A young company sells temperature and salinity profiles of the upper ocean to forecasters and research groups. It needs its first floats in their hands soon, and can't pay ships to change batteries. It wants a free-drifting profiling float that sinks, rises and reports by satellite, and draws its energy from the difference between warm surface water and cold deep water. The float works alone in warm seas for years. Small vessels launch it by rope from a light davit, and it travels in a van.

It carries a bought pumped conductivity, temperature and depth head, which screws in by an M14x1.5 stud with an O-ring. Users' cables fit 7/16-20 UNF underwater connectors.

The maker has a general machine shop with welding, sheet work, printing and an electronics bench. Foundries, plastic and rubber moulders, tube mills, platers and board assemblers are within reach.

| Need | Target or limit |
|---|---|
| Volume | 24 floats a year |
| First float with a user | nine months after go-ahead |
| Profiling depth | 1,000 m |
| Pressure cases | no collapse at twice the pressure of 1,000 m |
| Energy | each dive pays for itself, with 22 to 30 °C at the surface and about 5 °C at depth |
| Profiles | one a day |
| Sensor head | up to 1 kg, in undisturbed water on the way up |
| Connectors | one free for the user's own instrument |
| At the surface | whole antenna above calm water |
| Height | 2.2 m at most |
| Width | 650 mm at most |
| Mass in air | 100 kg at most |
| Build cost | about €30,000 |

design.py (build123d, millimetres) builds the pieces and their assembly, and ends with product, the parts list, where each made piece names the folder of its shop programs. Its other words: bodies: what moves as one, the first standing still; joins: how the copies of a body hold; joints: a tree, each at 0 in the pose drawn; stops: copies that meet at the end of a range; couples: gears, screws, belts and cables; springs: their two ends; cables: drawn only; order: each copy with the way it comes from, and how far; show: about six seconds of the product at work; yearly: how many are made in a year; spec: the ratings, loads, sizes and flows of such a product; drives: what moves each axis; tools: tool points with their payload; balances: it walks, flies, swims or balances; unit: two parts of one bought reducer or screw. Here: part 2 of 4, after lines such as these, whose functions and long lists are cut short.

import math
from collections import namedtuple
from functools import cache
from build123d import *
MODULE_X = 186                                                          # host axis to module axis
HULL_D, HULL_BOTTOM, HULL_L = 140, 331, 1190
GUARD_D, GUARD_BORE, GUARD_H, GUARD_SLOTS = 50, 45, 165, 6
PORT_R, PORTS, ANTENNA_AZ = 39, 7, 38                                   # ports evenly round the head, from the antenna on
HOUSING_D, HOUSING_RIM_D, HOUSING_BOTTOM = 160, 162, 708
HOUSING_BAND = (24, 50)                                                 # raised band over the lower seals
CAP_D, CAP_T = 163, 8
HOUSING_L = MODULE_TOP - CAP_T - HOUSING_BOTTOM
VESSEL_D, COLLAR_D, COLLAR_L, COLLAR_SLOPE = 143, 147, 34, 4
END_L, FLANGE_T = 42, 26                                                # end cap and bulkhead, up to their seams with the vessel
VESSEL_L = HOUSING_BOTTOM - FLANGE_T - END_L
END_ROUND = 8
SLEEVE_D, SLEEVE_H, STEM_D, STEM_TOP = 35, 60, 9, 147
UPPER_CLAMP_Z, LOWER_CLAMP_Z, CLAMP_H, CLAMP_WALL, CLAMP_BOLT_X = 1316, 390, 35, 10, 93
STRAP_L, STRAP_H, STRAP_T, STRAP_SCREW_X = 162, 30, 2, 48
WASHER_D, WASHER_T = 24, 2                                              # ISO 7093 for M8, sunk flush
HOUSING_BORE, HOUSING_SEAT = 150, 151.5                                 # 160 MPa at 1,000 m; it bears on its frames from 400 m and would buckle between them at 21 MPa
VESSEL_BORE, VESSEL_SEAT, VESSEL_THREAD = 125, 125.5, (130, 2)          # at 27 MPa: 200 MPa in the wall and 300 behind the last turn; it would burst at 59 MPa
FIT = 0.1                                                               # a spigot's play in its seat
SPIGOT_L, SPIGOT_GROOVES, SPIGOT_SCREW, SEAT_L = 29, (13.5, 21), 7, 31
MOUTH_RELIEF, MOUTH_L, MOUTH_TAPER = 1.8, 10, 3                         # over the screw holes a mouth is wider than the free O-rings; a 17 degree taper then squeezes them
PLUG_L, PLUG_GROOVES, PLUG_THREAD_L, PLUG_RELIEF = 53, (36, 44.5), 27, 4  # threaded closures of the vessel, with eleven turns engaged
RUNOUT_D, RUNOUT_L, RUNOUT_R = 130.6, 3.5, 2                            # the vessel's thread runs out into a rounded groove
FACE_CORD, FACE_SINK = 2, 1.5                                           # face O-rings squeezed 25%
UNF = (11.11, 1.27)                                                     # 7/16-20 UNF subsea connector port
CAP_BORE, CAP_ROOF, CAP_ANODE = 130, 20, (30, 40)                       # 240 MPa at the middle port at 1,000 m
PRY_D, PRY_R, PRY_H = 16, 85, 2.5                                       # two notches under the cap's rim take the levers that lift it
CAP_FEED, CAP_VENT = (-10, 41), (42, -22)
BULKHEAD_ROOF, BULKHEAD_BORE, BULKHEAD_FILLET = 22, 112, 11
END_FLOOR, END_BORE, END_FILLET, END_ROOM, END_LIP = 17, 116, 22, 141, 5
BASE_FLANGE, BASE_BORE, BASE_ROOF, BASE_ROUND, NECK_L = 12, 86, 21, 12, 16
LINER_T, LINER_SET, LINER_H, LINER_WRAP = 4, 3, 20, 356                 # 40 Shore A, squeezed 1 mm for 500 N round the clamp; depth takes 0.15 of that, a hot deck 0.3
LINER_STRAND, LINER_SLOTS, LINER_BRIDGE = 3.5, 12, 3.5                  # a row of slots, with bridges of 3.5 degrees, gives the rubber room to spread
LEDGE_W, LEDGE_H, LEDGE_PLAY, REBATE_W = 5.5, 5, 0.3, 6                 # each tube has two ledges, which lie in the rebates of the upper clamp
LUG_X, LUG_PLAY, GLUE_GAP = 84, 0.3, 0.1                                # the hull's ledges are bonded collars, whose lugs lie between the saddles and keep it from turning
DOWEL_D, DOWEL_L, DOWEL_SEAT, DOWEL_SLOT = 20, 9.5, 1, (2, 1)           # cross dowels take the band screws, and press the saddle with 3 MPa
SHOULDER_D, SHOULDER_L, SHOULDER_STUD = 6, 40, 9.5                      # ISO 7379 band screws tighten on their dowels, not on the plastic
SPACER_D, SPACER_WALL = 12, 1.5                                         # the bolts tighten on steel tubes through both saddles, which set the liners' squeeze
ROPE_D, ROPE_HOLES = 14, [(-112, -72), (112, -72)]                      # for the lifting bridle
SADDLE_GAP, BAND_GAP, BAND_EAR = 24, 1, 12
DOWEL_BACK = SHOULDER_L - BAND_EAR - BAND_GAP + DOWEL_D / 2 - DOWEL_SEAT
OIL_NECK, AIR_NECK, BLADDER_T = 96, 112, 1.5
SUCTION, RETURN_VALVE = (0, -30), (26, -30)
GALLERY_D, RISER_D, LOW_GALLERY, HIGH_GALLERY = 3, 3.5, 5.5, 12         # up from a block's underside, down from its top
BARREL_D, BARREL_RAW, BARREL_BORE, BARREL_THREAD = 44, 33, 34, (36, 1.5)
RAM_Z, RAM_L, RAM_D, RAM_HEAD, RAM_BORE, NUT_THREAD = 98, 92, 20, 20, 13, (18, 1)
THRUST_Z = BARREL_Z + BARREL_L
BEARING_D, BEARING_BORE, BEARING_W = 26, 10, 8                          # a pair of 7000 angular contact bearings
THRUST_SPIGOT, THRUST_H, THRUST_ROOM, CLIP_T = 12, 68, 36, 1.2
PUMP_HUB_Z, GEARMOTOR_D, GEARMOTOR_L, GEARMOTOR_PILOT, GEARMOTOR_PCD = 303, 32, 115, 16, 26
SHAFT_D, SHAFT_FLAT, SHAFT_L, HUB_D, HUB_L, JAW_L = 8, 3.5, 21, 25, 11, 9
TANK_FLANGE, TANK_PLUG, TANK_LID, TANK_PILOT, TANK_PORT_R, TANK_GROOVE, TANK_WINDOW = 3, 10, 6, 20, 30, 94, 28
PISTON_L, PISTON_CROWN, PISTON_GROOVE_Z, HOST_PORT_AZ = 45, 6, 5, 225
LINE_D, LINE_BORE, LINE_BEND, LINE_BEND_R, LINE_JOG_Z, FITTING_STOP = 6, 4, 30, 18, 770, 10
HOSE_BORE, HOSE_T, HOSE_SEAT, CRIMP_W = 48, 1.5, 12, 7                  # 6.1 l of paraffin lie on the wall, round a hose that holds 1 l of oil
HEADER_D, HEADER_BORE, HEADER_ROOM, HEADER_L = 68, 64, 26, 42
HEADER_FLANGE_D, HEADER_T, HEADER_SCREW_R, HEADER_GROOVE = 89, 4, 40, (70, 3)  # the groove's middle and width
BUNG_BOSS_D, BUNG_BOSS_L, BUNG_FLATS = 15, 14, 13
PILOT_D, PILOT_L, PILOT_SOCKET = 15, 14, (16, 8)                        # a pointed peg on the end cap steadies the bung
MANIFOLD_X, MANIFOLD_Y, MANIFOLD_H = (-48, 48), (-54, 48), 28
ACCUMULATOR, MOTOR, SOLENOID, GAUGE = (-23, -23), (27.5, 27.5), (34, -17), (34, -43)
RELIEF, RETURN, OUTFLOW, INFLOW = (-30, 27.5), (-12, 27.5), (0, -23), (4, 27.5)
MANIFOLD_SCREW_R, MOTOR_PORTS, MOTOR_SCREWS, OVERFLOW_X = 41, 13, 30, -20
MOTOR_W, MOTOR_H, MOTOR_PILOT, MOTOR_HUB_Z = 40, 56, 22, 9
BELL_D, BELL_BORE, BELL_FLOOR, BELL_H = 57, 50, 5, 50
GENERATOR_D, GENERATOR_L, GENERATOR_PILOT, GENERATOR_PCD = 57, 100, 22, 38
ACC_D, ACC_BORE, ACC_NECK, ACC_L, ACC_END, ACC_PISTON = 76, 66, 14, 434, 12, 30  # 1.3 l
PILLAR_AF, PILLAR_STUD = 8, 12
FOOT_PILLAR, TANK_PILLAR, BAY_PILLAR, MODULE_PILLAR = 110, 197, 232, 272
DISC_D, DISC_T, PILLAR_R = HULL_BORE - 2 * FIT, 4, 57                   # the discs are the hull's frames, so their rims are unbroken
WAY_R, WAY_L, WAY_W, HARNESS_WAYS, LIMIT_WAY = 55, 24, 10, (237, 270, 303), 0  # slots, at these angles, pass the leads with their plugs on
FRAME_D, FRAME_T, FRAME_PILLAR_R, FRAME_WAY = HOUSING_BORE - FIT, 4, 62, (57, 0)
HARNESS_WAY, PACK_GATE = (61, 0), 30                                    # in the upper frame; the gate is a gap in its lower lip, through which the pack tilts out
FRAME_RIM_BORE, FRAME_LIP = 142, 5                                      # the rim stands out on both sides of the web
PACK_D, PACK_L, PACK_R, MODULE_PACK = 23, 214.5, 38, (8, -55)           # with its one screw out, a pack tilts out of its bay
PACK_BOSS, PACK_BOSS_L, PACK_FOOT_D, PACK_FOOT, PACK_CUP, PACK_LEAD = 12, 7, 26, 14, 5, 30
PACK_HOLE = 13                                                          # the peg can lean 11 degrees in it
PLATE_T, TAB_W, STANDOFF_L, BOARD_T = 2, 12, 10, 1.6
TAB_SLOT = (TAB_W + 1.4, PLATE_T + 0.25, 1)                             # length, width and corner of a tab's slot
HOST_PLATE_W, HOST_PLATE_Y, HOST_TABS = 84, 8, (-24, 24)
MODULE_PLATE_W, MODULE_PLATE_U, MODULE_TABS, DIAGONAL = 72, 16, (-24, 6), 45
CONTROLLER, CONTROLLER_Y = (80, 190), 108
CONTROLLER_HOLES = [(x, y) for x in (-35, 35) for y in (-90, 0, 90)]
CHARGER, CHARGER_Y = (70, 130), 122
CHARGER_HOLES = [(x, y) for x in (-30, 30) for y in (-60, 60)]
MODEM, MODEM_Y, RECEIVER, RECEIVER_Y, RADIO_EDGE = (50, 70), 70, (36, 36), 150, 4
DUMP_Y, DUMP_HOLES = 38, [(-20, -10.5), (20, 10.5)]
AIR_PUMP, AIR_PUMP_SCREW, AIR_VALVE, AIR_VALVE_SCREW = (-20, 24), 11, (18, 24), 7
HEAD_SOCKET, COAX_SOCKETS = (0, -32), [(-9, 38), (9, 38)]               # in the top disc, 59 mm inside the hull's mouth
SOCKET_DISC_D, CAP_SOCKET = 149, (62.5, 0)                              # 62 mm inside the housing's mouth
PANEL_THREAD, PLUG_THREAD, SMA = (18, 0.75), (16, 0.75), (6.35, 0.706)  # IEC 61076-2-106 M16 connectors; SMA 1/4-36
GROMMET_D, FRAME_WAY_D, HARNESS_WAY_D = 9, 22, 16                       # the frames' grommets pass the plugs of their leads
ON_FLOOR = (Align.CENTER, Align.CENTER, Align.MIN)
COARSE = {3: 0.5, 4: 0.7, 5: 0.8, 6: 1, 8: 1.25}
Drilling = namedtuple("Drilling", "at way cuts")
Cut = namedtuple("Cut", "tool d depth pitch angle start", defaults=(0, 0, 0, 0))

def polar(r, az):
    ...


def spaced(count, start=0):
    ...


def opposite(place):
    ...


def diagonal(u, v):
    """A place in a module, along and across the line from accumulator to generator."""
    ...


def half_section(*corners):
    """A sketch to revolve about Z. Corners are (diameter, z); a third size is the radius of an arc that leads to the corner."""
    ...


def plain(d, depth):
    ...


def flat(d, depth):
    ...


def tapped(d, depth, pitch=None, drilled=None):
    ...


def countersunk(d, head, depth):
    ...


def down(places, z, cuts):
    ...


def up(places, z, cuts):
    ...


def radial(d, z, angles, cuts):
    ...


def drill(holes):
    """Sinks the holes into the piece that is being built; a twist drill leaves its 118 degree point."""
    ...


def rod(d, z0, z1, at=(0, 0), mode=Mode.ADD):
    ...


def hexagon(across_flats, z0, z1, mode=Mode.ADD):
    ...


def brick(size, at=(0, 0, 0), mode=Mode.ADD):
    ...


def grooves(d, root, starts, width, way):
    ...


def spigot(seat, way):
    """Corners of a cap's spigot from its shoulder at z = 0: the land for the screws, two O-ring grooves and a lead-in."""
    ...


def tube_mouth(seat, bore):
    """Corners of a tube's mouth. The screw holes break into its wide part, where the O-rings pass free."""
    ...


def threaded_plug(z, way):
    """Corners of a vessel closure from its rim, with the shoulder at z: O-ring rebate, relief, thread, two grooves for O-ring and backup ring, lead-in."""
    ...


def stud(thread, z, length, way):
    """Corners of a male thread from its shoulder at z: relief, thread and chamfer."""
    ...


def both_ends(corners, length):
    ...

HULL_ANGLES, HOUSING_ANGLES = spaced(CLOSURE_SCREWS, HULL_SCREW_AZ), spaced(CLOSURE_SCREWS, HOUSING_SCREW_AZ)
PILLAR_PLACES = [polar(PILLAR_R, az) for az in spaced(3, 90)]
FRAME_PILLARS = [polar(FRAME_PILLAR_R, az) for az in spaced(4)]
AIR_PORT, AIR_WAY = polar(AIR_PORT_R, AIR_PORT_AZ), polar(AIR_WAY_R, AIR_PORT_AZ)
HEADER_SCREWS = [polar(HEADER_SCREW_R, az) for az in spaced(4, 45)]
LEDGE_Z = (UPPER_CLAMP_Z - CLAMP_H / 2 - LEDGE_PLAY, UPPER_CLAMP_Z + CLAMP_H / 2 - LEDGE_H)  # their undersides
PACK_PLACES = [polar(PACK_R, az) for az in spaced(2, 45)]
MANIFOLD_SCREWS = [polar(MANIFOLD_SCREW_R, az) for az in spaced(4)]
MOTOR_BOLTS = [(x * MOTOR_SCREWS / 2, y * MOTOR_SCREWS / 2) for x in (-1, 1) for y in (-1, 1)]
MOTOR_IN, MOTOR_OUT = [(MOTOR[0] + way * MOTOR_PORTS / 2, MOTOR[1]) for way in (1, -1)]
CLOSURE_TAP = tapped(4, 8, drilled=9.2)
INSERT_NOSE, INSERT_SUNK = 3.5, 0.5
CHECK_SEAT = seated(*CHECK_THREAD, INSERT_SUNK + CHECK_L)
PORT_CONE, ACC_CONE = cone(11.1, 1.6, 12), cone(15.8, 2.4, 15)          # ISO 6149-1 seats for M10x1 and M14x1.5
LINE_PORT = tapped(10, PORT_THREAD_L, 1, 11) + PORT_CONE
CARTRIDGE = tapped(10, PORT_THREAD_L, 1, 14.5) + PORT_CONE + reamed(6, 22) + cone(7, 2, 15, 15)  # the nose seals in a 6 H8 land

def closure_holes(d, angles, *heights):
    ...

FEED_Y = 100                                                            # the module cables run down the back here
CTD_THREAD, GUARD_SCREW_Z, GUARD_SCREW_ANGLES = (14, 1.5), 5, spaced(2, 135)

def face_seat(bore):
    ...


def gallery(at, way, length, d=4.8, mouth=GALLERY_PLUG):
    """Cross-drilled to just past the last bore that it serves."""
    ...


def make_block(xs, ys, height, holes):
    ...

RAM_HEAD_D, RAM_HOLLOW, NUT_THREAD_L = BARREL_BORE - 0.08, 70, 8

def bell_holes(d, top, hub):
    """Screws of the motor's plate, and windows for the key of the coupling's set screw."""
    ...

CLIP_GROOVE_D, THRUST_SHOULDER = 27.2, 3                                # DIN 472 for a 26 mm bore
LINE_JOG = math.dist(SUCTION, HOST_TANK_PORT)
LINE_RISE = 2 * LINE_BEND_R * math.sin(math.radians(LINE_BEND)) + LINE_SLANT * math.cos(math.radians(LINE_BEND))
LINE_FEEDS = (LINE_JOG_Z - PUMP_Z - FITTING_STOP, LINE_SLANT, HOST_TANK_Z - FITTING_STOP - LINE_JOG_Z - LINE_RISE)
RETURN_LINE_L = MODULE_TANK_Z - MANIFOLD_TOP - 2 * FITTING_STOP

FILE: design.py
@cache
def make_suction_line():
    with BuildPart() as line:
        with BuildLine(Plane.XZ):
            knee = LINE_FEEDS[0] + LINE_BEND_R * math.tan(math.radians(LINE_BEND / 2))
            FilletPolyline((0, 0), (0, knee), (LINE_JOG, knee + LINE_JOG / math.tan(math.radians(LINE_BEND))),
                           (LINE_JOG, LINE_FEEDS[0] + LINE_RISE + LINE_FEEDS[2]), radius=LINE_BEND_R)
        with BuildSketch():
            Circle(LINE_D / 2)
            Circle(LINE_BORE / 2, mode=Mode.SUBTRACT)
        sweep()
    return line.part


@cache
def make_return_line():
    return make_ring(LINE_BORE, LINE_D, RETURN_LINE_L)


# ---------------------------------------------------------------- energy module
HOUSING_MOUTH = tube_mouth(HOUSING_SEAT, HOUSING_BORE)
HOUSING_HOLES = radial(HOUSING_D, SPIGOT_SCREW, HOUSING_ANGLES, plain(4.5, 9)) + closure_holes(HOUSING_D, HOUSING_ANGLES, HOUSING_L - SPIGOT_SCREW)
LEDGE_D, HOUSING_LEDGES = HOUSING_D + 2 * LEDGE_W, [z - HOUSING_BOTTOM for z in LEDGE_Z]


@cache
def make_housing():
    low, high = HOUSING_BAND
    with BuildPart() as housing:
        revolve(half_section(*both_ends(HOUSING_MOUTH, HOUSING_L), (HOUSING_D, HOUSING_L), *reversed(grooves(HOUSING_D, LEDGE_D, HOUSING_LEDGES, LEDGE_H, 1)),
                             (HOUSING_D, high + 3), (HOUSING_RIM_D, high), (HOUSING_RIM_D, low), (HOUSING_D, low - 3), (HOUSING_D, 1), (HOUSING_D - 2, 0)), Axis.Z)
        drill(HOUSING_HOLES)
    return housing.part


CAP_HOLES = down([(0, 0), CAP_FEED, CAP_VENT], CAP_T, tapped(UNF[0], CAP_ROOF + 3, UNF[1], CAP_ROOF + 5)) + down([CAP_ANODE], CAP_T, tapped(6, 9.5, drilled=11))
CAP_SIDE_HOLES = radial(HOUSING_SEAT + MOUTH_RELIEF - FIT, -SPIGOT_SCREW, HOUSING_ANGLES, CLOSURE_TAP)


@cache
def make_module_cap():
    with BuildPart() as cap:
        revolve(half_section((0, CAP_T - CAP_ROOF), (CAP_BORE, CAP_T - CAP_ROOF), (CAP_BORE + 10, CAP_T - CAP_ROOF - 5), (CAP_BORE + 10, -SPIGOT_L),
                             *reversed(spigot(HOUSING_SEAT, -1)), (CAP_D - 1, 0), (CAP_D, 0.5), (CAP_D, CAP_T - 2), (CAP_D - 4, CAP_T, -2), (0, CAP_T)), Axis.Z)
        for az in spaced(2):
            rod(PRY_D, 0, PRY_H, polar(PRY_R, az), Mode.SUBTRACT)
        drill(CAP_HOLES + CAP_SIDE_HOLES)
    return cap.part


VESSEL_MINOR = VESSEL_THREAD[0] - 1.1 * VESSEL_THREAD[1]
RUNOUT_END = PLUG_THREAD_L + RUNOUT_L + (RUNOUT_D - VESSEL_MINOR) / 2
VESSEL_MOUTH = [(VESSEL_THREAD[0], 0), (VESSEL_THREAD[0], PLUG_THREAD_L), (RUNOUT_D, PLUG_THREAD_L + 1, -RUNOUT_R), (RUNOUT_D, PLUG_THREAD_L + RUNOUT_L),
                (VESSEL_MINOR, RUNOUT_END), (VESSEL_SEAT, PLUG_GROOVES[0] - 1), (VESSEL_SEAT, PLUG_L), (VESSEL_BORE, PLUG_L + 1)]


@cache
def make_vessel():
    collar = [(COLLAR_D - 2, 0), (COLLAR_D, 1), (COLLAR_D, COLLAR_L), (VESSEL_D, COLLAR_L + COLLAR_SLOPE)]
    with BuildPart() as vessel:
        revolve(half_section(*both_ends(VESSEL_MOUTH, VESSEL_L), *reversed(both_ends(collar, VESSEL_L))), Axis.Z)
    return vessel.part


END_TOP = END_L + PLUG_L
END_ROOF = END_TOP - END_FLOOR
END_HOLLOW = [(0, END_ROOF), (END_BORE - 2 * END_FILLET, END_ROOF), (END_BORE, END_ROOF - END_FILLET, END_FILLET),
              *reversed(grooves(END_BORE, END_ROOM, [END_LIP], END_L - 2 * END_LIP, 1)), (END_BORE, 0)]
END_SPANNER_HOLES = up([polar(END_BORE / 2 + 4.5, az) for az in spaced(2)], 0, plain(5, END_LIP + 1))


@cache
def make_end_cap():
    """Rounded foot of the vessel, hollow from below."""
    peg = END_TOP + PILOT_L
    with BuildPart() as cap:
        revolve(half_section(*END_HOLLOW, (COLLAR_D - 2 * END_ROUND, 0), (COLLAR_D, END_ROUND, -END_ROUND), *threaded_plug(END_L, 1),
                             (PILOT_D, END_TOP), (PILOT_D, peg - 4), (PILOT_D - 10, peg), (0, peg)), Axis.Z)
        drill(END_SPANNER_HOLES)
    return cap.part


@cache
def make_end_foam():
    """Fills the end cap flush, so that it traps no air and its loaded floor stays dry."""
    with BuildPart() as foam:
        revolve(half_section(*END_HOLLOW, (0, 0)), Axis.Z)
    return foam.part


BULKHEAD_CEILING = SPIGOT_L - BULKHEAD_ROOF
BULKHEAD_HOLES = (down([OUTFLOW, INFLOW], SPIGOT_L, CHECK_SEAT + plain(4, BULKHEAD_ROOF + 1)) + down(MANIFOLD_SCREWS, SPIGOT_L, tapped(5, 13.5))
                  + down(FRAME_PILLARS, SPIGOT_L, tapped(5, PILLAR_STUD + 1.5)))
CEILING_HOLES = up([OUTFLOW], BULKHEAD_CEILING, tapped(8, 6.5, 1, 8)) + up(HEADER_SCREWS, BULKHEAD_CEILING, tapped(4, 7.2, drilled=8.5))
BURST_Z, BURST_SPOT_D, BURST_SUNK = -15.5, 15, 0.6                      # the burst disc opens straight into the wax, at the back
BURST_SPOT = radial(COLLAR_D, BURST_Z, [90], flat(BURST_SPOT_D, BURST_SUNK))
BURST_PORT = radial(COLLAR_D - 2 * BURST_SUNK, BURST_Z, [90], LINE_PORT + plain(6, (COLLAR_D - BULKHEAD_BORE) / 2 + 1))
BULKHEAD_SIDE_HOLES = radial(HOUSING_SEAT + MOUTH_RELIEF - FIT, SPIGOT_SCREW, HOUSING_ANGLES, CLOSURE_TAP)


@cache
def make_bulkhead():
    """Closes the vessel and carries the housing; z = 0 is the housing's end."""
    tip, bore, r = -FLANGE_T - PLUG_L, BULKHEAD_BORE, BULKHEAD_FILLET
    with BuildPart() as bulkhead:
        revolve(half_section((0, BULKHEAD_CEILING), (bore - 2 * r, BULKHEAD_CEILING), (bore, BULKHEAD_CEILING - r, r), (bore, tip),
                             *reversed(threaded_plug(-FLANGE_T, -1)), (COLLAR_D, -7), (HOUSING_D - 2, -3), (HOUSING_D - 2, 0),
                             *spigot(HOUSING_SEAT, 1), (0, SPIGOT_L)), Axis.Z)
        drill(BULKHEAD_HOLES + CEILING_HOLES + BULKHEAD_SIDE_HOLES + BURST_SPOT + BURST_PORT)
    return bulkhead.part


HEADER_Z, HEADER_NECK = HOUSING_BOTTOM + BULKHEAD_CEILING, HEADER_L - HOSE_SEAT - 1
CORE_Z = [HEADER_Z - HEADER_L - k * MODULE_PILLAR for k in (1, 2)]      # two pillars carry the bung, and keep a way open along the squeezed hose
HOSE_Z, HOSE_D = CORE_Z[1] - BUNG_BOSS_L - HOSE_SEAT, HOSE_BORE + 2 * HOSE_T
HOSE_L = HEADER_Z - HEADER_L + HOSE_SEAT - HOSE_Z
CRIMP_D, CRIMP_Z = HOSE_D + 0.8, [z + (HOSE_SEAT - CRIMP_W) / 2 for z in (HOSE_Z, HEADER_Z - HEADER_L)]
HEADER_HOLES = down(HEADER_SCREWS, 0, plain(4.5, HEADER_T + 1)) + down([(0, 0)], HEADER_T - HEADER_L, plain(5.5, HEADER_T + 1))
HEADER_SIEVE = up([polar(9, az) for az in spaced(8)], -HEADER_L, plain(2, HEADER_T + 1))  # too fine for the hose to be pressed into


@cache
def make_hose_header():
    """A cup under the bulkhead that covers the filter and both oil ports; the hose hangs on its neck."""
    neck, floor = HOSE_BORE - 6, HEADER_T - HEADER_L
    groove, width = HEADER_GROOVE
    with BuildPart() as header:
        revolve(half_section((0, -HEADER_L), (HOSE_BORE - 3, -HEADER_L), (HOSE_BORE, 1.5 - HEADER_L, -1.5), (HOSE_BORE, -HEADER_NECK), (HEADER_D, -HEADER_NECK),
                             (HEADER_D, -HEADER_T), (HEADER_FLANGE_D, -HEADER_T), (HEADER_FLANGE_D, 0), (HEADER_BORE, 0), (HEADER_BORE, -HEADER_ROOM),
                             (neck, -HEADER_ROOM), (neck, floor), (0, floor)), Axis.Z)
        with BuildSketch():
            Circle((groove + width) / 2)
            Circle((groove - width) / 2, mode=Mode.SUBTRACT)
        extrude(amount=-FACE_SINK, mode=Mode.SUBTRACT)
        drill(HEADER_HOLES + HEADER_SIEVE)
    return header.part


BUNG_L = HOSE_SEAT + BUNG_BOSS_L
BUNG_HOLES = down([(0, 0)], BUNG_L, tapped(5, PILLAR_STUD + 1.3, drilled=14.6)) + up([(0, 0)], 0, flat(*PILOT_SOCKET))


@cache
def make_bung():
    """Shuts the hose's lower end; it is tightened by its flats before the hose goes on."""
    d = HOSE_BORE
    with BuildPart() as bung:
        revolve(half_section((0, 0), (d - 2, 0), (d, 1), (d, HOSE_SEAT - 1.5), (d - 3, HOSE_SEAT, -1.5), (BUNG_BOSS_D, HOSE_SEAT),
                             (BUNG_BOSS_D, BUNG_L - 1), (BUNG_BOSS_D - 3, BUNG_L), (0, BUNG_L)), Axis.Z)
        for way in (-1, 1):
            brick((6, BUNG_BOSS_D, BUNG_BOSS_L), (way * (BUNG_FLATS / 2 + 3), 0, HOSE_SEAT + 4), Mode.SUBTRACT)
        drill(BUNG_HOLES)
    return bung.part


@cache
def make_oil_hose():
    return make_ring(HOSE_BORE, HOSE_D, HOSE_L)


HIGH_Z, ACC_THREAD = MANIFOLD_H - HIGH_GALLERY, (14, 1.5)
MANIFOLD_GALLERIES = [gallery((GAUGE[0], MANIFOLD_Y[0], LOW_GALLERY), (0, 1, 0), SOLENOID[1] - MANIFOLD_Y[0]),  # gauge and solenoid valve
                      *[gallery((x, ACCUMULATOR[1], LOW_GALLERY), (-math.copysign(1, x), 0, 0), abs(x), 4) for x in MANIFOLD_X],  # check valve and accumulator
                      gallery((RELIEF[0], MANIFOLD_Y[1], LOW_GALLERY), (0, -1, 0), MANIFOLD_Y[1] - ACCUMULATOR[1] - 2, 5),  # relief valve
                      gallery((SOLENOID[0], MANIFOLD_Y[1], HIGH_Z), (0, -1, 0), MANIFOLD_Y[1] - SOLENOID[1])]        # solenoid valve to motor
FILL_GALLERY = gallery((MANIFOLD_X[0], RETURN[1], HIGH_Z), (1, 0, 0), MOTOR_OUT[0] - MANIFOLD_X[0], 5.5, LINE_PORT)  # motor and relief to reservoir
OVERFLOW_GALLERY = gallery((OVERFLOW_X, MANIFOLD_Y[1], HIGH_Z), (0, -1, 0), MANIFOLD_Y[1] - RETURN[1] - 1, 4, LINE_PORT)  # from there to the overflow valve
MANIFOLD_WINDOWS = [(30, (-8, 2)), (16, (18, -4)), *[(18, (x, -42)) for x in (-36, -16, 16)]]  # between the galleries, to save weight
MANIFOLD_HOLES = (down([ACCUMULATOR], MANIFOLD_H, tapped(ACC_THREAD[0], 13.3, ACC_THREAD[1], 14.5) + ACC_CONE + plain(5, MANIFOLD_H - LOW_GALLERY))
                  + down([SOLENOID, RELIEF], MANIFOLD_H, CARTRIDGE) + down([RETURN], MANIFOLD_H, LINE_PORT)
                  + down([GAUGE], MANIFOLD_H, LINE_PORT + plain(RISER_D, MANIFOLD_H - LOW_GALLERY))
                  + down([MOTOR_IN, MOTOR_OUT], MANIFOLD_H, plain(RISER_D, HIGH_GALLERY) + face_seat(6))
                  + down([(MOTOR[0] + x, MOTOR[1] + y) for x, y in MOTOR_BOLTS], MANIFOLD_H, tapped(4, 10.5)) + down(MANIFOLD_SCREWS, MANIFOLD_H, plain(5.5, MANIFOLD_H + 1))
                  + up([OUTFLOW], 0, plain(RISER_D, LOW_GALLERY) + face_seat(9)) + up([INFLOW], 0, plain(RISER_D, HIGH_Z) + face_seat(9))
                  + [hole for d, place in MANIFOLD_WINDOWS for hole in down([place], MANIFOLD_H, flat(d, MANIFOLD_H + 0.5))] + MANIFOLD_GALLERIES + [FILL_GALLERY, OVERFLOW_GALLERY])


@cache
def make_manifold():
    return make_block(MANIFOLD_X, MANIFOLD_Y, MANIFOLD_H, MANIFOLD_HOLES)


BELL_FLOOR_HOLES = up(MOTOR_BOLTS, 0, plain(4.5, BELL_FLOOR + 1))
BELL_HOLES = bell_holes(BELL_D, BELL_H, MOTOR_HUB_Z)


@cache
def make_bell():
    """Holds the generator in line over the hydraulic motor."""
    pilot = MOTOR_PILOT + 0.05
    with BuildPart() as bell:
        revolve(half_section((pilot + 1, 0), (BELL_D - 1, 0), (BELL_D, 0.5), (BELL_D, BELL_H), (BELL_BORE + 1, BELL_H), (BELL_BORE, BELL_H - 0.5),
                             (BELL_BORE, BELL_FLOOR), (pilot, BELL_FLOOR), (pilot, 0.5)), Axis.Z)
        drill(BELL_FLOOR_HOLES + BELL_HOLES)
    return bell.part


# ---------------------------------------------------------------- chassis
PILLAR_THREAD = (5, COARSE[5])


def pillar_hole(length):
    return down([(0, 0)], length, tapped(5, PILLAR_STUD + 1.5))


@cache
def make_pillar(length):
    with BuildPart() as pillar:
        hexagon(PILLAR_AF, 0, length)
        revolve(half_section((0, 0), *stud(PILLAR_THREAD, 0, PILLAR_STUD, -1), (0, -PILLAR_STUD)), Axis.Z)
        drill(pillar_hole(length))
    return pillar.part


def make_foot_pillar():
    return make_pillar(FOOT_PILLAR)


def make_reservoir_pillar():
    return make_pillar(TANK_PILLAR)


def make_bay_pillar():
    return make_pillar(BAY_PILLAR)


def make_module_pillar():
    return make_pillar(MODULE_PILLAR)


PACK_FOOT_HOLE = up([(0, 0)], 0, tapped(4, 9.5, drilled=11))


@cache
def make_pack_foot():
    """Glued on a battery pack; it takes the screw and keeps it away from the cells."""
    cup, top = PACK_D + 0.4, PACK_FOOT + PACK_CUP
    with BuildPart() as foot:
        revolve(half_section((0, 0), (PACK_FOOT_D - 1, 0), (PACK_FOOT_D, 0.5), (PACK_FOOT_D, top), (cup + 0.8, top), (cup, top - 0.4), (cup, PACK_FOOT), (0, PACK_FOOT)), Axis.Z)
        drill(PACK_FOOT_HOLE)
    return foot.part


def make_disc(d, holes, slots=(), ways=()):
    """holes: (diameter, places); slots take a board plate's tabs; ways are the angles of the slots for leads."""
    with BuildPart() as disc:
        with BuildSketch():
            Circle(d / 2)
            for size, places in holes:
                with Locations(*places):
                    Circle(size / 2, mode=Mode.SUBTRACT)
            for slot in slots:
                with Locations(slot):
                    RectangleRounded(*TAB_SLOT, mode=Mode.SUBTRACT)
            for az in ways:
                with Locations(polar(WAY_R, az)):
                    SlotOverall(WAY_L, WAY_W, rotation=az + 90, mode=Mode.SUBTRACT)
        extrude(amount=DISC_T)
    return disc.part


DISC_HOLES = [(5.5, PILLAR_PLACES), (GROMMET_D, [AIR_WAY])]
AIR_PUMP_SCREWS = [(AIR_PUMP[0] + way * AIR_PUMP_SCREW, AIR_PUMP[1]) for way in (-1, 1)]
AIR_VALVE_SCREWS = [(AIR_VALVE[0], AIR_VALVE[1] + way * AIR_VALVE_SCREW) for way in (-1, 1)]
DISC_SLOTS = [Pos(x, HOST_PLATE_Y - PLATE_T / 2) for x in HOST_TABS]
FRAME_SLOTS = [Location((*diagonal(MODULE_PLATE_U + PLATE_T / 2, v), 0), DIAGONAL + 90) for v in MODULE_TABS]
MODULE_TANK_PILLARS = [polar(PILLAR_R, az) for az in spaced(3, DIAGONAL + 180)]


BATTERY_BAY_HOLES = DISC_HOLES + [(BARREL_D + 2, [(0, 0)]), (8, [SUCTION])]


@cache
def make_battery_floor():
    return make_disc(DISC_D, BATTERY_BAY_HOLES + [(PACK_HOLE, PACK_PLACES)], ways=HARNESS_WAYS[-1:])


@cache
def make_battery_disc():
    return make_disc(DISC_D, BATTERY_BAY_HOLES + [(4.5, PACK_PLACES)], ways=(*HARNESS_WAYS[::2], LIMIT_WAY))


@cache
def make_reservoir_disc():
    windows = [polar(TANK_PORT_R, az) for az in spaced(4, HOST_PORT_AZ)]
    return make_disc(DISC_D, DISC_HOLES + [(TANK_PILOT, [(0, 0)]), (TANK_WINDOW, windows)], ways=HARNESS_WAYS)


@cache
def make_board_disc():
    return make_disc(DISC_D, DISC_HOLES + [(3.4, AIR_PUMP_SCREWS + AIR_VALVE_SCREWS), (SMA[0] + 0.25, COAX_SOCKETS), (PANEL_THREAD[0] + 0.3, [HEAD_SOCKET])], DISC_SLOTS, HARNESS_WAYS)


@cache
def make_socket_disc():
    windows = [polar(TANK_PORT_R, az) for az in spaced(4)]
    return make_disc(SOCKET_DISC_D, [(5.5, MODULE_TANK_PILLARS), (TANK_PILOT, [(0, 0)]), (TANK_WINDOW, windows), (PANEL_THREAD[0] + 0.3, [diagonal(*CAP_SOCKET)])])


def web_holes(*holes):
    """holes: (diameter, places)."""
    return [hole for d, places in holes for hole in down(places, FRAME_T, (plain if d < 16 else flat)(d, FRAME_T + 0.5))]


ACC_WAY_D = ACC_D + 0.5
LOWER_FRAME_HOLES = web_holes((5.5, FRAME_PILLARS), (FRAME_WAY_D, [diagonal(*FRAME_WAY)]), (ACC_WAY_D, [ACCUMULATOR]), (8, [RETURN]), (PACK_HOLE, [diagonal(*MODULE_PACK)]))
UPPER_FRAME_HOLES = web_holes((5.5, FRAME_PILLARS + MODULE_TANK_PILLARS), (HARNESS_WAY_D, [diagonal(*HARNESS_WAY)]), (TANK_PILOT, [(0, 0)]), (20, [RETURN, opposite(RETURN)]),
                              (4.5, [diagonal(*MODULE_PACK)]), (30, [diagonal(-32, 0)]))


def make_frame(holes=(), slots=()):
    """A ring of T section that holds the housing round, and whose web is a deck of the chassis."""
    low, high = -FRAME_LIP, FRAME_T + FRAME_LIP
    with BuildPart() as frame:
        revolve(half_section((0, 0), (FRAME_RIM_BORE, 0), (FRAME_RIM_BORE, low), (FRAME_D - 1.5, low), (FRAME_D, low + 1.5), (FRAME_D, high - 1.5), (FRAME_D - 1.5, high),
                             (FRAME_RIM_BORE, high), (FRAME_RIM_BORE, FRAME_T), (0, FRAME_T)), Axis.Z)
        drill(holes)
        if slots:
            with BuildSketch():
                with Locations(*slots):
                    RectangleRounded(*TAB_SLOT)
            extrude(amount=FRAME_T, mode=Mode.SUBTRACT)
    return frame.part


@cache
def make_lower_frame():
    return make_frame(LOWER_FRAME_HOLES, FRAME_SLOTS)


PACK_AZ = DIAGONAL + math.degrees(math.atan2(MODULE_PACK[1], MODULE_PACK[0]))


@cache
def make_upper_frame():
    with BuildPart() as frame:
        add(make_frame(UPPER_FRAME_HOLES, FRAME_SLOTS))
        with BuildSketch():
            with Locations(polar(FRAME_RIM_BORE / 2, PACK_AZ)):
                Rectangle(PACK_GATE, PACK_GATE, rotation=PACK_AZ)
        extrude(amount=-FRAME_LIP, mode=Mode.SUBTRACT)
    return frame.part


def corner_holes(size):
    return [(x * (size[0] / 2 - RADIO_EDGE), y * (size[1] / 2 - RADIO_EDGE)) for x in (-1, 1) for y in (-1, 1)]


def lifted(places, y):
    return [(a, b + y) for a, b in places]


def make_plate(width, tabs, tab_l, standoffs, windows, screws=(), corner=None):
    """Stands between two discs on its tabs; a corner may be cut away for a tube fitting."""
    with BuildPart() as plate:
        with BuildSketch():
            Rectangle(width, BAY_PILLAR - 0.2, align=(Align.CENTER, Align.MIN))
            with Locations(*[(x, BAY_PILLAR / 2 - 0.1) for x in tabs]):
                Rectangle(TAB_W, BAY_PILLAR + 2 * tab_l - 0.6)
            with Locations(*standoffs):
                Circle(2.1, mode=Mode.SUBTRACT)   # for M3 clinch standoffs
            for y, w, h in windows:
                with Locations((0, y)):
                    RectangleRounded(w, h, 5, mode=Mode.SUBTRACT)
            for place in screws:
                with Locations(place):
                    Circle(1.7, mode=Mode.SUBTRACT)
            if corner:
                with Locations(corner):
                    RectangleRounded(width, width, 4, align=(Align.MIN, Align.MIN), mode=Mode.SUBTRACT)
        extrude(amount=PLATE_T)
    return plate.part


RADIO_STANDOFFS = lifted(corner_holes(MODEM), MODEM_Y) + lifted(corner_holes(RECEIVER), RECEIVER_Y)
HOST_STANDOFFS = lifted(CONTROLLER_HOLES, CONTROLLER_Y) + RADIO_STANDOFFS


@cache
def make_controller_plate():
    return make_plate(HOST_PLATE_W, HOST_TABS, DISC_T, HOST_STANDOFFS, [(MODEM_Y, 56, 44), (200, 48, 44)])


@cache
def make_charger_plate():
    return make_plate(MODULE_PLATE_W, MODULE_TABS, FRAME_T, lifted(CHARGER_HOLES, CHARGER_Y), [(CHARGER_Y, 44, 100)], lifted(DUMP_HOLES, DUMP_Y), (16, BAY_PILLAR - 24))


def make_board(size, holes):
    with BuildPart() as board:
        with BuildSketch():
            Rectangle(*size)
            with Locations(*holes):
                Circle(1.6, mode=Mode.SUBTRACT)
        extrude(amount=BOARD_T)
    return board.part


@cache
def make_controller_board():
    return make_board(CONTROLLER, CONTROLLER_HOLES)


@cache
def make_charge_board():
    return make_board(CHARGER, CHARGER_HOLES)

# ---------------------------------------------------------------- clamps
def clamp_seat(d):
    return d / 2 + LINER_SET


def clamp_face(d):
    return clamp_seat(d) + CLAMP_WALL


def band_screw_y(d):
    return (clamp_seat(d) + clamp_face(d)) / 2


def saddle_holes(d):
    face, y = clamp_face(d), -band_screw_y(d)
    return ([Drilling((way * CLAMP_BOLT_X, -face, 0), (0, 1, 0), plain(SPACER_D + 0.2, face - SADDLE_GAP + 1)) for way in (-1, 1)]
            + [Drilling((way * STRAP_SCREW_X, -face, 0), (0, 1, 0), tapped(5, 15.5)) for way in (-1, 1)]
            + [Drilling((way * MODULE_X, y, 0), (-way, 0, 0), plain(SHOULDER_D + 0.2, DOWEL_BACK)) for way in (-1, 1)])


def saddle_seats(d):
    """For the cross dowels and the bolts' washers."""
    face = clamp_face(d)
    seats = (MODULE_X - DOWEL_BACK, flat(DOWEL_D, face - band_screw_y(d) + DOWEL_L / 2)), (CLAMP_BOLT_X, flat(WASHER_D + 1, WASHER_T))
    return [Drilling((way * x, -face, 0), (0, 1, 0), cuts) for x, cuts in seats for way in (-1, 1)]


LIFTING_HOLES = down(ROPE_HOLES, CLAMP_H / 2, countersunk(ROPE_D, ROPE_D + 3, CLAMP_H + 1))


def band_holes(d):
    return [Drilling((BAND_GAP, way * band_screw_y(d), 0), (1, 0, 0), plain(SHOULDER_D + 0.2, BAND_EAR + 1)) for way in (-1, 1)]


def band_seats(d):
    reach = 45
    return [Drilling((reach, way * band_screw_y(d), 0), (-1, 0, 0), flat(10.5, reach - BAND_GAP - BAND_EAR)) for way in (-1, 1)]


def rebates(d, *xs):
    for x in xs:
        for z in (-CLAMP_H / 2, CLAMP_H / 2 - LEDGE_H):
            rod(d + 2 * REBATE_W, z, z + LEDGE_H, (x, 0), Mode.SUBTRACT)


def make_saddle(d):
    """Half a seat for the host and a quarter for each module of diameter d."""
    with BuildPart() as saddle:
        with BuildSketch() as plan:
            with Locations((0, -SADDLE_GAP)):
                Rectangle(2 * MODULE_X, clamp_face(d) - SADDLE_GAP, align=(Align.CENTER, Align.MAX))
            Circle(clamp_seat(HULL_D), mode=Mode.SUBTRACT)
            with Locations((-MODULE_X, 0), (MODULE_X, 0)):
                Circle(clamp_seat(d), mode=Mode.SUBTRACT)
            fillet(plan.vertices().group_by(Axis.Y)[-1], 2)
        extrude(amount=CLAMP_H / 2, both=True)
        drill(saddle_seats(d) + saddle_holes(d))
    return saddle.part


def make_band(d):
    with BuildPart() as band:
        with BuildSketch():
            Circle(clamp_face(d))
            Circle(clamp_seat(d), mode=Mode.SUBTRACT)
            with Locations((BAND_GAP, 0)):
                Rectangle(d, 2 * d, align=(Align.MIN, Align.CENTER), mode=Mode.INTERSECT)
        extrude(amount=CLAMP_H / 2, both=True)
        drill(band_seats(d) + band_holes(d))
    return band.part


@cache
def make_upper_saddle():
    with BuildPart() as saddle:
        add(make_saddle(HOUSING_D))
        rebates(HOUSING_D, -MODULE_X, MODULE_X)
        rebates(HULL_D, 0)
        drill(LIFTING_HOLES)
    return saddle.part


@cache
def make_lower_saddle():
    return make_saddle(VESSEL_D)


@cache
def make_upper_band():
    with BuildPart() as band:
        add(make_band(HOUSING_D))
        rebates(HOUSING_D, 0)
    return band.part


@cache
def make_lower_band():
    return make_band(VESSEL_D)


@cache
def make_hull_collar():
    with BuildPart() as collar:
        with BuildSketch():
            Circle(HULL_D / 2 + LEDGE_W)
            RectangleRounded(2 * LUG_X, 2 * (SADDLE_GAP - LUG_PLAY), 2)
            Circle(HULL_D / 2 + GLUE_GAP, mode=Mode.SUBTRACT)
        extrude(amount=LEDGE_H)
    return collar.part


def spacer_length(d):
    return 2 * (clamp_face(d) - WASHER_T)


def make_upper_spacer():
    return make_ring(SPACER_D - 2 * SPACER_WALL, SPACER_D, spacer_length(HOUSING_D))


def make_lower_spacer():
    return make_ring(SPACER_D - 2 * SPACER_WALL, SPACER_D, spacer_length(VESSEL_D))


DOWEL_HOLE = radial(DOWEL_D, 0, [0], tapped(5, DOWEL_SEAT + SHOULDER_STUD + 2) + flat(SHOULDER_D + 0.5, DOWEL_SEAT))


@cache
def make_cross_dowel():
    """The band screw comes from +X and its shoulder lands in the spot face; the slot shows the thread's line."""
    width, depth = DOWEL_SLOT
    with BuildPart() as dowel:
        Cylinder((DOWEL_D - FIT) / 2, DOWEL_L)
        chamfer(dowel.edges().filter_by(GeomType.CIRCLE), 0.3)
        brick((DOWEL_D, width, depth), (0, 0, DOWEL_L / 2 - depth), Mode.SUBTRACT)
        drill(DOWEL_HOLE)
    return dowel.part


@cache
def make_strap():
    with BuildPart() as strap:
        with BuildSketch():
            RectangleRounded(STRAP_L, STRAP_H, 2)
            with GridLocations(2 * STRAP_SCREW_X, 0, 2, 1):
                Circle(2.75, mode=Mode.SUBTRACT)
        extrude(amount=STRAP_T)
    return strap.part


LINER_SLOT_W, LINER_PITCH = LINER_H - 2 * LINER_STRAND, (LINER_WRAP - LINER_BRIDGE) / LINER_SLOTS
LINER_SLOT_CORNERS = [(LINER_BRIDGE + k * LINER_PITCH, -LINER_SLOT_W / 2) for k in range(LINER_SLOTS)]  # degrees, z


def liner_bore(d):
    """A liner is drawn at its free thickness, midway between tube and clamp."""
    return d + LINER_SET - LINER_T


def make_liner(d):
    bore, outside = liner_bore(d), liner_bore(d) + 2 * LINER_T
    with BuildPart() as liner:
        revolve(half_section((bore, -LINER_H / 2), (outside, -LINER_H / 2), (outside, LINER_H / 2), (bore, LINER_H / 2)), Axis.Z, LINER_WRAP)
        for az, z in LINER_SLOT_CORNERS:
            slot = half_section((d - 2, z), (d + 4 * LINER_T, z), (d + 4 * LINER_T, z + LINER_SLOT_W), (d - 2, z + LINER_SLOT_W))
            revolve(Rot(0, 0, az) * slot, Axis.Z, LINER_PITCH - LINER_BRIDGE, mode=Mode.SUBTRACT)
    return liner.part


@cache
def make_hull_liner():
    return make_liner(HULL_D)


@cache
def make_housing_liner():
    return make_liner(HOUSING_D)


@cache
def make_vessel_liner():
    return make_liner(VESSEL_D)


# ---------------------------------------------------------------- bought: standard parts
SCREW_HEAD = {3: 5.5, 4: 7, 5: 8.5, 8: 13}
SCREW_KEY = {3: 2.5, 4: 3, 5: 4, 8: 6}


@cache
def make_ring(bore, outside, height):
    with BuildPart() as ring:
        rod(outside, 0, height)
        rod(bore, 0, height, mode=Mode.SUBTRACT)
    return ring.part


@cache
def make_o_ring(bore, cord):
    with BuildPart() as ring:
        Torus((bore + cord) / 2, cord / 2)
    return ring.part


def screw_tip(d, length):
    return (0, -length), (0.8 * d, -length), (d, 0.1 * d - length)


@cache
def make_cap_screw(d, length):
    head = SCREW_HEAD[d]
    with BuildPart() as screw:
        revolve(half_section(*screw_tip(d, length), (d, 0), (head, 0), (head, 0.9 * d), (0.9 * head, d), (0, d)), Axis.Z)
        hexagon(SCREW_KEY[d], 0.45 * d, d, Mode.SUBTRACT)
    return screw.part


@cache
def make_button_screw(d, length):
    with BuildPart() as screw:
        revolve(half_section(*screw_tip(d, length), (d, 0), (1.9 * d, 0), (1.9 * d, 0.08 * d), (0.8 * d, 0.55 * d, -1.1 * d), (0, 0.55 * d)), Axis.Z)
        hexagon(0.6 * d, 0.2 * d, d, Mode.SUBTRACT)
    return screw.part


@cache
def make_sunk_screw(d, length):
    with BuildPart() as screw:
        revolve(half_section(*screw_tip(d, length), (d, -0.62 * d), (2.24 * d, 0), (0, 0)), Axis.Z)
        hexagon(0.62 * d, -0.44 * d, 0, Mode.SUBTRACT)
    return screw.part


@cache
def make_set_screw(d, length):
    with BuildPart() as screw:
        revolve(half_section(*screw_tip(d, length), (d, 0), (0, 0)), Axis.Z)
        hexagon(d / 2, -0.39 * length, 0, Mode.SUBTRACT)
    return screw.part


@cache
def make_locknut(d, across_flats, height, collar):
    with BuildPart() as nut:
        hexagon(across_flats, 0, height)
        rod(0.92 * across_flats, height, collar)
        rod(d, 0, collar, mode=Mode.SUBTRACT)
    return nut.part


@cache
def make_shoulder_screw():
    with BuildPart() as screw:
        revolve(half_section(*screw_tip(5, SHOULDER_L + SHOULDER_STUD), (5, -SHOULDER_L), (SHOULDER_D, -SHOULDER_L), (SHOULDER_D, 0), (10, 0), (10, 4), (9, 4.5), (0, 4.5)), Axis.Z)
        hexagon(3, 2, 4.5, Mode.SUBTRACT)
    return screw.part


@cache
def make_circlip():
    with BuildPart() as clip:
        rod(CLIP_GROOVE_D, 0, CLIP_T)
        rod(BEARING_D - 3.5, 0, CLIP_T, mode=Mode.SUBTRACT)
        brick((4, 8, CLIP_T), (0, BEARING_D / 2, 0), Mode.SUBTRACT)
    return clip.part


@cache
def make_grommet(hole, sheet):
    bore, lip = hole - 2.4, hole + 2.4
    with BuildPart() as grommet:
        revolve(half_section((bore, -1.5), (lip, -1.5), *grooves(lip, hole, [0], sheet, 1), (lip, sheet + 1.5), (bore, sheet + 1.5)), Axis.Z)
    return grommet.part


CLIP_FOOT = 1.6


@cache
def make_cable_clip():
    with BuildPart() as clip:
        rod(16, 0, CLIP_FOOT)
        brick((12, 16, CLIP_FOOT), (0, 8, 0))
        with Locations(Location((0, 16, FEED_Y - clamp_face(HOUSING_D)), (0, 90, 0))):
            Cylinder(6.5, 12)
            Cylinder(3.6, 12, mode=Mode.SUBTRACT)
        rod(8.4, 0, CLIP_FOOT, mode=Mode.SUBTRACT)
    return clip.part


# ---------------------------------------------------------------- bought: head and cap fittings
PORT_STUD, PORT_HEX, PORT_COLLAR, PIN_D, PIN_TOP = 20, 8, 14, 13, 28
PLUG_GRIP = PIN_D - 0.4                                                 # the rubber is stretched over the pin
FEED_THREAD, SERVICE_THREAD = (20, 1), (22, 1.5)                        # for the locking sleeves


@cache
def make_connector(collar):
    with BuildPart() as connector:
        rod(UNF[0], -PORT_STUD, 0)
        hexagon(19, 0, PORT_HEX)
        rod(collar[0], PORT_HEX, PORT_COLLAR)
        rod(PIN_D, PORT_COLLAR, PIN_TOP)
    return connector.part


@cache
def make_dummy_plug(top):
    """Rubber cap with a pull stem, on a connector that is not in use at sea."""
    with BuildPart() as plug:
        revolve(half_section((PLUG_GRIP, PORT_COLLAR), (19, PORT_COLLAR), (19, SLEEVE_H), (15, SLEEVE_H), (13, SLEEVE_H + 10), (STEM_D - 1, SLEEVE_H + 20), (STEM_D - 1, top - 12),
                             (STEM_D + 1, top - 8), (STEM_D + 1, top - 2), (STEM_D - 3, top), (0, top), (0, PIN_TOP), (PLUG_GRIP, PIN_TOP)), Axis.Z)
    return plug.part


@cache
def make_locking_sleeve():
    with BuildPart() as sleeve:
        revolve(half_section((23, 3), (SLEEVE_D - 2, 3), (SLEEVE_D, 4), (SLEEVE_D, SLEEVE_H + 1), (SLEEVE_D - 4, SLEEVE_H + 3), (16, SLEEVE_H + 3), (16, SLEEVE_H),
                             (22, SLEEVE_H), (22, PORT_HEX), (23, PORT_HEX)), Axis.Z)
    return sleeve.part


ELBOW_Z, ELBOW_L, ELBOW_D, ELBOW_RIM, ELBOW_RIM_Z = 33, 26, 16.5, 18.8, 18


@cache
def make_cable_plug():
    with BuildPart() as plug:
        revolve(half_section((PLUG_GRIP, PORT_COLLAR), (ELBOW_RIM, PORT_COLLAR), (ELBOW_RIM, ELBOW_RIM_Z), (ELBOW_D, ELBOW_RIM_Z), (ELBOW_D, ELBOW_Z + 5.5),
                             (ELBOW_D - 5, ELBOW_Z + 8, -2.5), (0, ELBOW_Z + 8), (0, PIN_TOP), (PLUG_GRIP, PIN_TOP)), Axis.Z)
        with Locations(Location((0, 0, ELBOW_Z), (-90, 0, 0))):
            Cone(5, 4.2, ELBOW_L, align=ON_FLOOR)
    return plug.part


@cache
def make_plug_sleeve():
    """Captive on the cable plug; it draws the plug's rim down on the connector."""
    bore, low, top = FEED_THREAD[0], PORT_HEX + 1, ELBOW_RIM_Z + 7
    with BuildPart() as sleeve:
        revolve(half_section((bore, low), (bore + 3.5, low), (bore + 3.5, top - 1), (bore + 1.5, top), (ELBOW_D + 0.3, top), (ELBOW_D + 0.3, ELBOW_RIM_Z), (bore, ELBOW_RIM_Z)), Axis.Z)
    return sleeve.part


@cache
def make_port_plug(height):
    with BuildPart() as plug:
        rod(UNF[0], -12, 0)
        rod(16, 0, 2)
        if height > 2:
            hexagon(13, 2, height / 2)
            rod(12, height / 2, height)
        hexagon(5, height - 4, height, Mode.SUBTRACT)
    return plug.part


@cache
def make_anode(d, height):
    with BuildPart() as anode:
        rod(d, 0, height)
        chamfer(anode.edges().sort_by(Axis.Z)[-1], 2)
        rod(6, -8, 0)
    return anode.part


WHIP = [(0, 25, 15), (-0.5, 55, 13.5), (-2, 85, 12), (-5, 125, 9.5), (-7, 165, 8), (-7, 205, 7.5), (-7, 245, 7), (-7, 285, 6)]  # x, z, diameter
BRACE_Z = 83


@cache
def make_antenna():
    """A potted whip, drawn in against the guard by its tie."""
    with BuildPart() as antenna:
        rod(UNF[0], -PORT_STUD, 0)
        hexagon(17, 0, 20)
        rod(21, 20, WHIP[0][1] + 1)
        for x, z, d in WHIP:
            with BuildSketch(Plane.XY.offset(z)):
                with Locations((x, 0)):
                    Circle(d / 2)
        loft()
    return antenna.part


@cache
def make_antenna_tie():
    """Goes round the whip and a rib of the guard; x counts from the guard's axis."""
    rib, whip = GUARD_BORE / 2 - 1, PORT_R + WHIP[2][0] + WHIP[2][2] / 2 + 0.2
    with BuildPart() as tie:
        with BuildSketch():
            for grown, mode in ((1, Mode.ADD), (0, Mode.SUBTRACT)):
                with Locations(((rib + whip - 7.5 - grown) / 2, 0)):
                    Rectangle(whip - 7.5 - rib + grown, 15 + 2 * grown, mode=mode)
                with Locations((whip - 7.5, 0)):
                    Circle(7.5 + grown, mode=mode)
        extrude(amount=4)
    return tie.part


@cache
def make_ctd():
    """Pump, conductivity cell, thermistor and the U-shaped duct."""
    with BuildPart() as ctd:
        rod(CTD_THREAD[0], -11.5, 0)
        rod(25, 0, 42)
        rod(16, 42, 128, (-4, 0))
        rod(6, 42, 128, (9, 0))
        brick((28, 16, 14), (0, 0, 128))
        rod(7, 142, 152, (-4, 0))
        rod(4, 146, 152, (-4, 0), Mode.SUBTRACT)
    return ctd.part


# ---------------------------------------------------------------- bought: hydraulics
FITTING_H, VALVE_H, GAUGE_H, STUD_L = 22, 50, 48, 8


@cache
def make_insert(size, length, bore):
    """A headless valve or orifice; its nose lands on the floor of its hole."""
    d, pitch = size
    with BuildPart() as insert:
        rod(d, INSERT_NOSE - length, 0)
        rod(d - pitch - 0.2, -length, 0)
        rod(bore, -length, 0, mode=Mode.SUBTRACT)
        hexagon(d / 2, -2, 0, Mode.SUBTRACT)
    return insert.part


@cache
def make_gallery_plug():
    with BuildPart() as plug:
        rod(6, -6, 0)
        rod(10, 0, 3)
        hexagon(3, -1, 3, Mode.SUBTRACT)
    return plug.part


@cache
def make_screen(d, bore):
    """Keeps an empty bladder from being pressed into its port."""
    with BuildPart() as screen:
        rod(d, -4, 0)
        rod(bore, -4, 0, mode=Mode.SUBTRACT)
        brick((d, 0.5, 0.6), (0, 0, -0.6), Mode.SUBTRACT)
    return screen.part


EAR_CLAMP_Z, EAR_CLAMP_W = 4, 9                                         # up from the end of a neck


@cache
def make_clamp_guard():
    """Rubber tape over the oil bladder's clamp and its ear, where the empty air bladder lies."""
    d = OIL_NECK + 2 * BLADDER_T
    with BuildPart() as guard:
        revolve(half_section((d, 0), (d + 3.4, 2), (d + 3.4, NECK_L - 2), (d, NECK_L - 1), *reversed(grooves(d, d + 0.6, [EAR_CLAMP_Z], EAR_CLAMP_W, 1))), Axis.Z)
    return guard.part


@cache
def make_filter():
    with BuildPart() as strainer:
        rod(8, -5, 0)
        hexagon(13, 0, 5)
        rod(12, 5, 24)
        rod(GALLERY_D, -5, 24, mode=Mode.SUBTRACT)
    return strainer.part


@cache
def make_tube_fitting():
    with BuildPart() as fitting:
        rod(10, -STUD_L, 12)
        hexagon(14, 0, 6)
        hexagon(14, FITTING_STOP, FITTING_H)
        rod(LINE_BORE, -STUD_L, FITTING_H, mode=Mode.SUBTRACT)
        rod(LINE_D, FITTING_STOP, FITTING_H, mode=Mode.SUBTRACT)
    return fitting.part


def cartridge_nose():
    rod(10, -STUD_L, 0)
    rod(7, -14.5, -STUD_L)
    rod(5.95, -20, -14.5)


@cache
def make_solenoid_valve():
    with BuildPart() as valve:
        cartridge_nose()
        hexagon(17, 0, 8)
        rod(30, 8, VALVE_H - 6)
        rod(14, VALVE_H - 6, VALVE_H)
    return valve.part


@cache
def make_relief_valve():
    with BuildPart() as valve:
        cartridge_nose()
        hexagon(14, 0, 26)
        rod(6, 26, 32)
        rod(13, 32, 40)
    return valve.part


@cache
def make_pressure_sensor():
    with BuildPart() as sensor:
        rod(10, -STUD_L, 0)
        hexagon(17, 0, 8)
        rod(17, 8, GAUGE_H)
    return sensor.part


@cache
def make_fill_valve():
    with BuildPart() as valve:
        rod(10, -STUD_L, 0)
        hexagon(13, 0, 5)
        rod(8, 5, 10)
    return valve.part


@cache
def make_overflow_valve():
    with BuildPart() as valve:
        rod(10, -STUD_L, 0)
        hexagon(13, 0, 6)
        rod(11, 6, 16)
        rod(4, 10, 16, mode=Mode.SUBTRACT)
    return valve.part


@cache
def make_burst_plug():
    """The disc lies between the bore and the key's socket, through which it blows off."""
    with BuildPart() as plug:
        rod(10, -STUD_L, 0)
        rod(14, 0, 4)
        rod(5, -STUD_L, -1.5, mode=Mode.SUBTRACT)
        hexagon(5, -1, 4, Mode.SUBTRACT)
    return plug.part


FLOOD_VALVE_H = 28


@cache
def make_flood_valve():
    """Passes air both ways; its ball floats up and shuts if water comes from a torn air bladder."""
    with BuildPart() as valve:
        rod(5, -5, 0)
        hexagon(10, 0, FLOOD_VALVE_H - 9)
        rod(4, 0, FLOOD_VALVE_H)
        rod(2, -5, FLOOD_VALVE_H, mode=Mode.SUBTRACT)
    return valve.part


ACC_STUD_L = 11                                                         # ISO 6149 M14x1.5


@cache
def make_accumulator():
    top = ACC_NECK + ACC_L
    with BuildPart() as shell:
        revolve(half_section((5, -ACC_STUD_L), (ACC_THREAD[0], -ACC_STUD_L), (ACC_THREAD[0], 0), (24, 0), (24, ACC_NECK), (ACC_D - 8, ACC_NECK), (ACC_D, ACC_NECK + 4), (ACC_D, top - 4),
                             (ACC_D - 8, top), (12, top), (12, top + 14), (0, top + 14), (0, top - ACC_END), (ACC_BORE, top - ACC_END), (ACC_BORE, ACC_NECK + ACC_END),
                             (5, ACC_NECK + ACC_END)), Axis.Z)
        hexagon(24, 2, ACC_NECK - 2)
        rod(5, 0, ACC_NECK, mode=Mode.SUBTRACT)
    return shell.part


@cache
def make_accumulator_piston():
    with BuildPart() as piston:
        rod(ACC_BORE - 0.06, 0, ACC_PISTON)
        rod(ACC_BORE - 14, 10, ACC_PISTON, mode=Mode.SUBTRACT)
    return piston.part


@cache
def make_wax():
    """All the room between the vessel and the hose, clear of the header's screws and the bung's peg."""
    tip, r, screws = HOUSING_BOTTOM - FLANGE_T - PLUG_L, BULKHEAD_FILLET, HEADER_Z - HEADER_T - 4
    with BuildPart() as wax:
        revolve(half_section((PILOT_D, END_TOP), (VESSEL_BORE, END_TOP), (VESSEL_BORE, tip), (BULKHEAD_BORE, tip), (BULKHEAD_BORE, HEADER_Z - r),
                             (BULKHEAD_BORE - 2 * r, HEADER_Z, -r), (HEADER_FLANGE_D, HEADER_Z), (HEADER_FLANGE_D, screws), (HEADER_D, screws),
                             (HEADER_D, HEADER_Z - HEADER_NECK), (HOSE_D, HEADER_Z - HEADER_NECK), *reversed(grooves(HOSE_D, CRIMP_D, CRIMP_Z, CRIMP_W, 1)),
                             (HOSE_D, HOSE_Z), (PILOT_D, HOSE_Z)), Axis.Z)
    return wax.part


# ---------------------------------------------------------------- bought: drives
def shaft_flat(z0, z1):
    brick((2, SHAFT_D, z1 - z0), (SHAFT_FLAT + 1, 0, z0), Mode.SUBTRACT)


@cache
def make_motor_shaft(out, inside):
    """Stands out of its motor's face along +Z."""
    with BuildPart() as shaft:
        rod(SHAFT_D, -inside, out)
        rod(SHAFT_D + 4, -inside, 4 - inside)
        shaft_flat(out - HUB_L, out)
    return shaft.part


def shaft_room(inside, face=0):
    rod(SHAFT_D + 0.06, face - inside, face + 4, mode=Mode.SUBTRACT)
    rod(SHAFT_D + 4.2, face - inside - 0.1, face + 4.1 - inside, mode=Mode.SUBTRACT)


def motor_taps(pcd, d):
    return down([polar(pcd / 2, az) for az in spaced(4)], 0, [Cut("tap", d, 2.5 * d, COARSE[d])])


@cache
def make_gearmotor():
    with BuildPart() as motor:
        rod(GEARMOTOR_D, -42, 0)
        rod(GEARMOTOR_D - 2, 14 - GEARMOTOR_L, -42)
        rod(GEARMOTOR_D, -GEARMOTOR_L, 14 - GEARMOTOR_L)
        rod(GEARMOTOR_PILOT, 0, 2)
        shaft_room(20)
        drill(motor_taps(GEARMOTOR_PCD, 3))
    return motor.part


@cache
def make_generator():
    with BuildPart() as generator:
        rod(GENERATOR_D, -GENERATOR_L, 0)
        chamfer(generator.edges().sort_by(Axis.Z)[0], 3)
        rod(GENERATOR_PILOT, 0, 2)
        shaft_room(70)
        drill(motor_taps(GENERATOR_PCD, 4))
    return generator.part


@cache
def make_hydraulic_motor():
    with BuildPart() as motor:
        with BuildSketch():
            RectangleRounded(MOTOR_W, MOTOR_W, 5)
        extrude(amount=MOTOR_H)
        rod(MOTOR_PILOT, MOTOR_H, MOTOR_H + 3)
        shaft_room(30, MOTOR_H)
        drill(up(MOTOR_BOLTS, 0, flat(4.5, MOTOR_H)) + up([(way * MOTOR_PORTS / 2, 0) for way in (-1, 1)], 0, flat(GALLERY_D, 8)))
    return motor.part


def sectors(starts, angle, z0, z1):
    with BuildSketch(Plane.XY.offset(z0)) as sketch:
        for az in starts:
            Polygon((0, 0), polar(HUB_D, az - angle / 2), polar(HUB_D, az + angle / 2), align=None)
        Circle(HUB_D / 2, mode=Mode.INTERSECT)
        Circle(6, mode=Mode.SUBTRACT)
    extrude(sketch.sketch, z1 - z0)


HUB_SCREW = radial(HUB_D, HUB_L / 2, [0], [Cut("tap", 4, HUB_D / 2 - 2, COARSE[4])])


@cache
def make_coupling_hub():
    with BuildPart() as hub:
        rod(HUB_D, 0, HUB_L)
        sectors((0, 180), 50, HUB_L, HUB_L + JAW_L + 1)
        rod(SHAFT_D + 0.02, 0, HUB_L, mode=Mode.SUBTRACT)
        drill(HUB_SCREW)
    return hub.part


@cache
def make_coupling_spider():
    with BuildPart() as spider:
        rod(12, 0, JAW_L + 2)
        sectors(spaced(4, 45), 40, 0, JAW_L + 2)
    return spider.part


NUT_D, NUT_L, SCREW_D, LOCKNUT_L = 20, 22, 12, 8
RAM_TOP = RAM_Z + RAM_L


@cache
def make_ball_screw():
    """Its end is machined for a size 10 fixed support; z = 0 is the bearing shoulder."""
    end = PUMP_HUB_Z + HUB_L - THRUST_Z
    with BuildPart() as screw:
        rod(SCREW_D, RAM_TOP - NUT_THREAD_L - THRUST_Z, 0)
        rod(BEARING_BORE, 0, 2 * BEARING_W + LOCKNUT_L + 2)
        rod(SHAFT_D, 0, end)
        shaft_flat(end - HUB_L, end)
    return screw.part


@cache
def make_ball_nut():
    with BuildPart() as nut:
        rod(NUT_THREAD[0], 1 - NUT_THREAD_L, 0)
        rod(NUT_D, 0, NUT_L)
        rod(SCREW_D + 0.1, -NUT_THREAD_L, NUT_L, mode=Mode.SUBTRACT)
    return nut.part
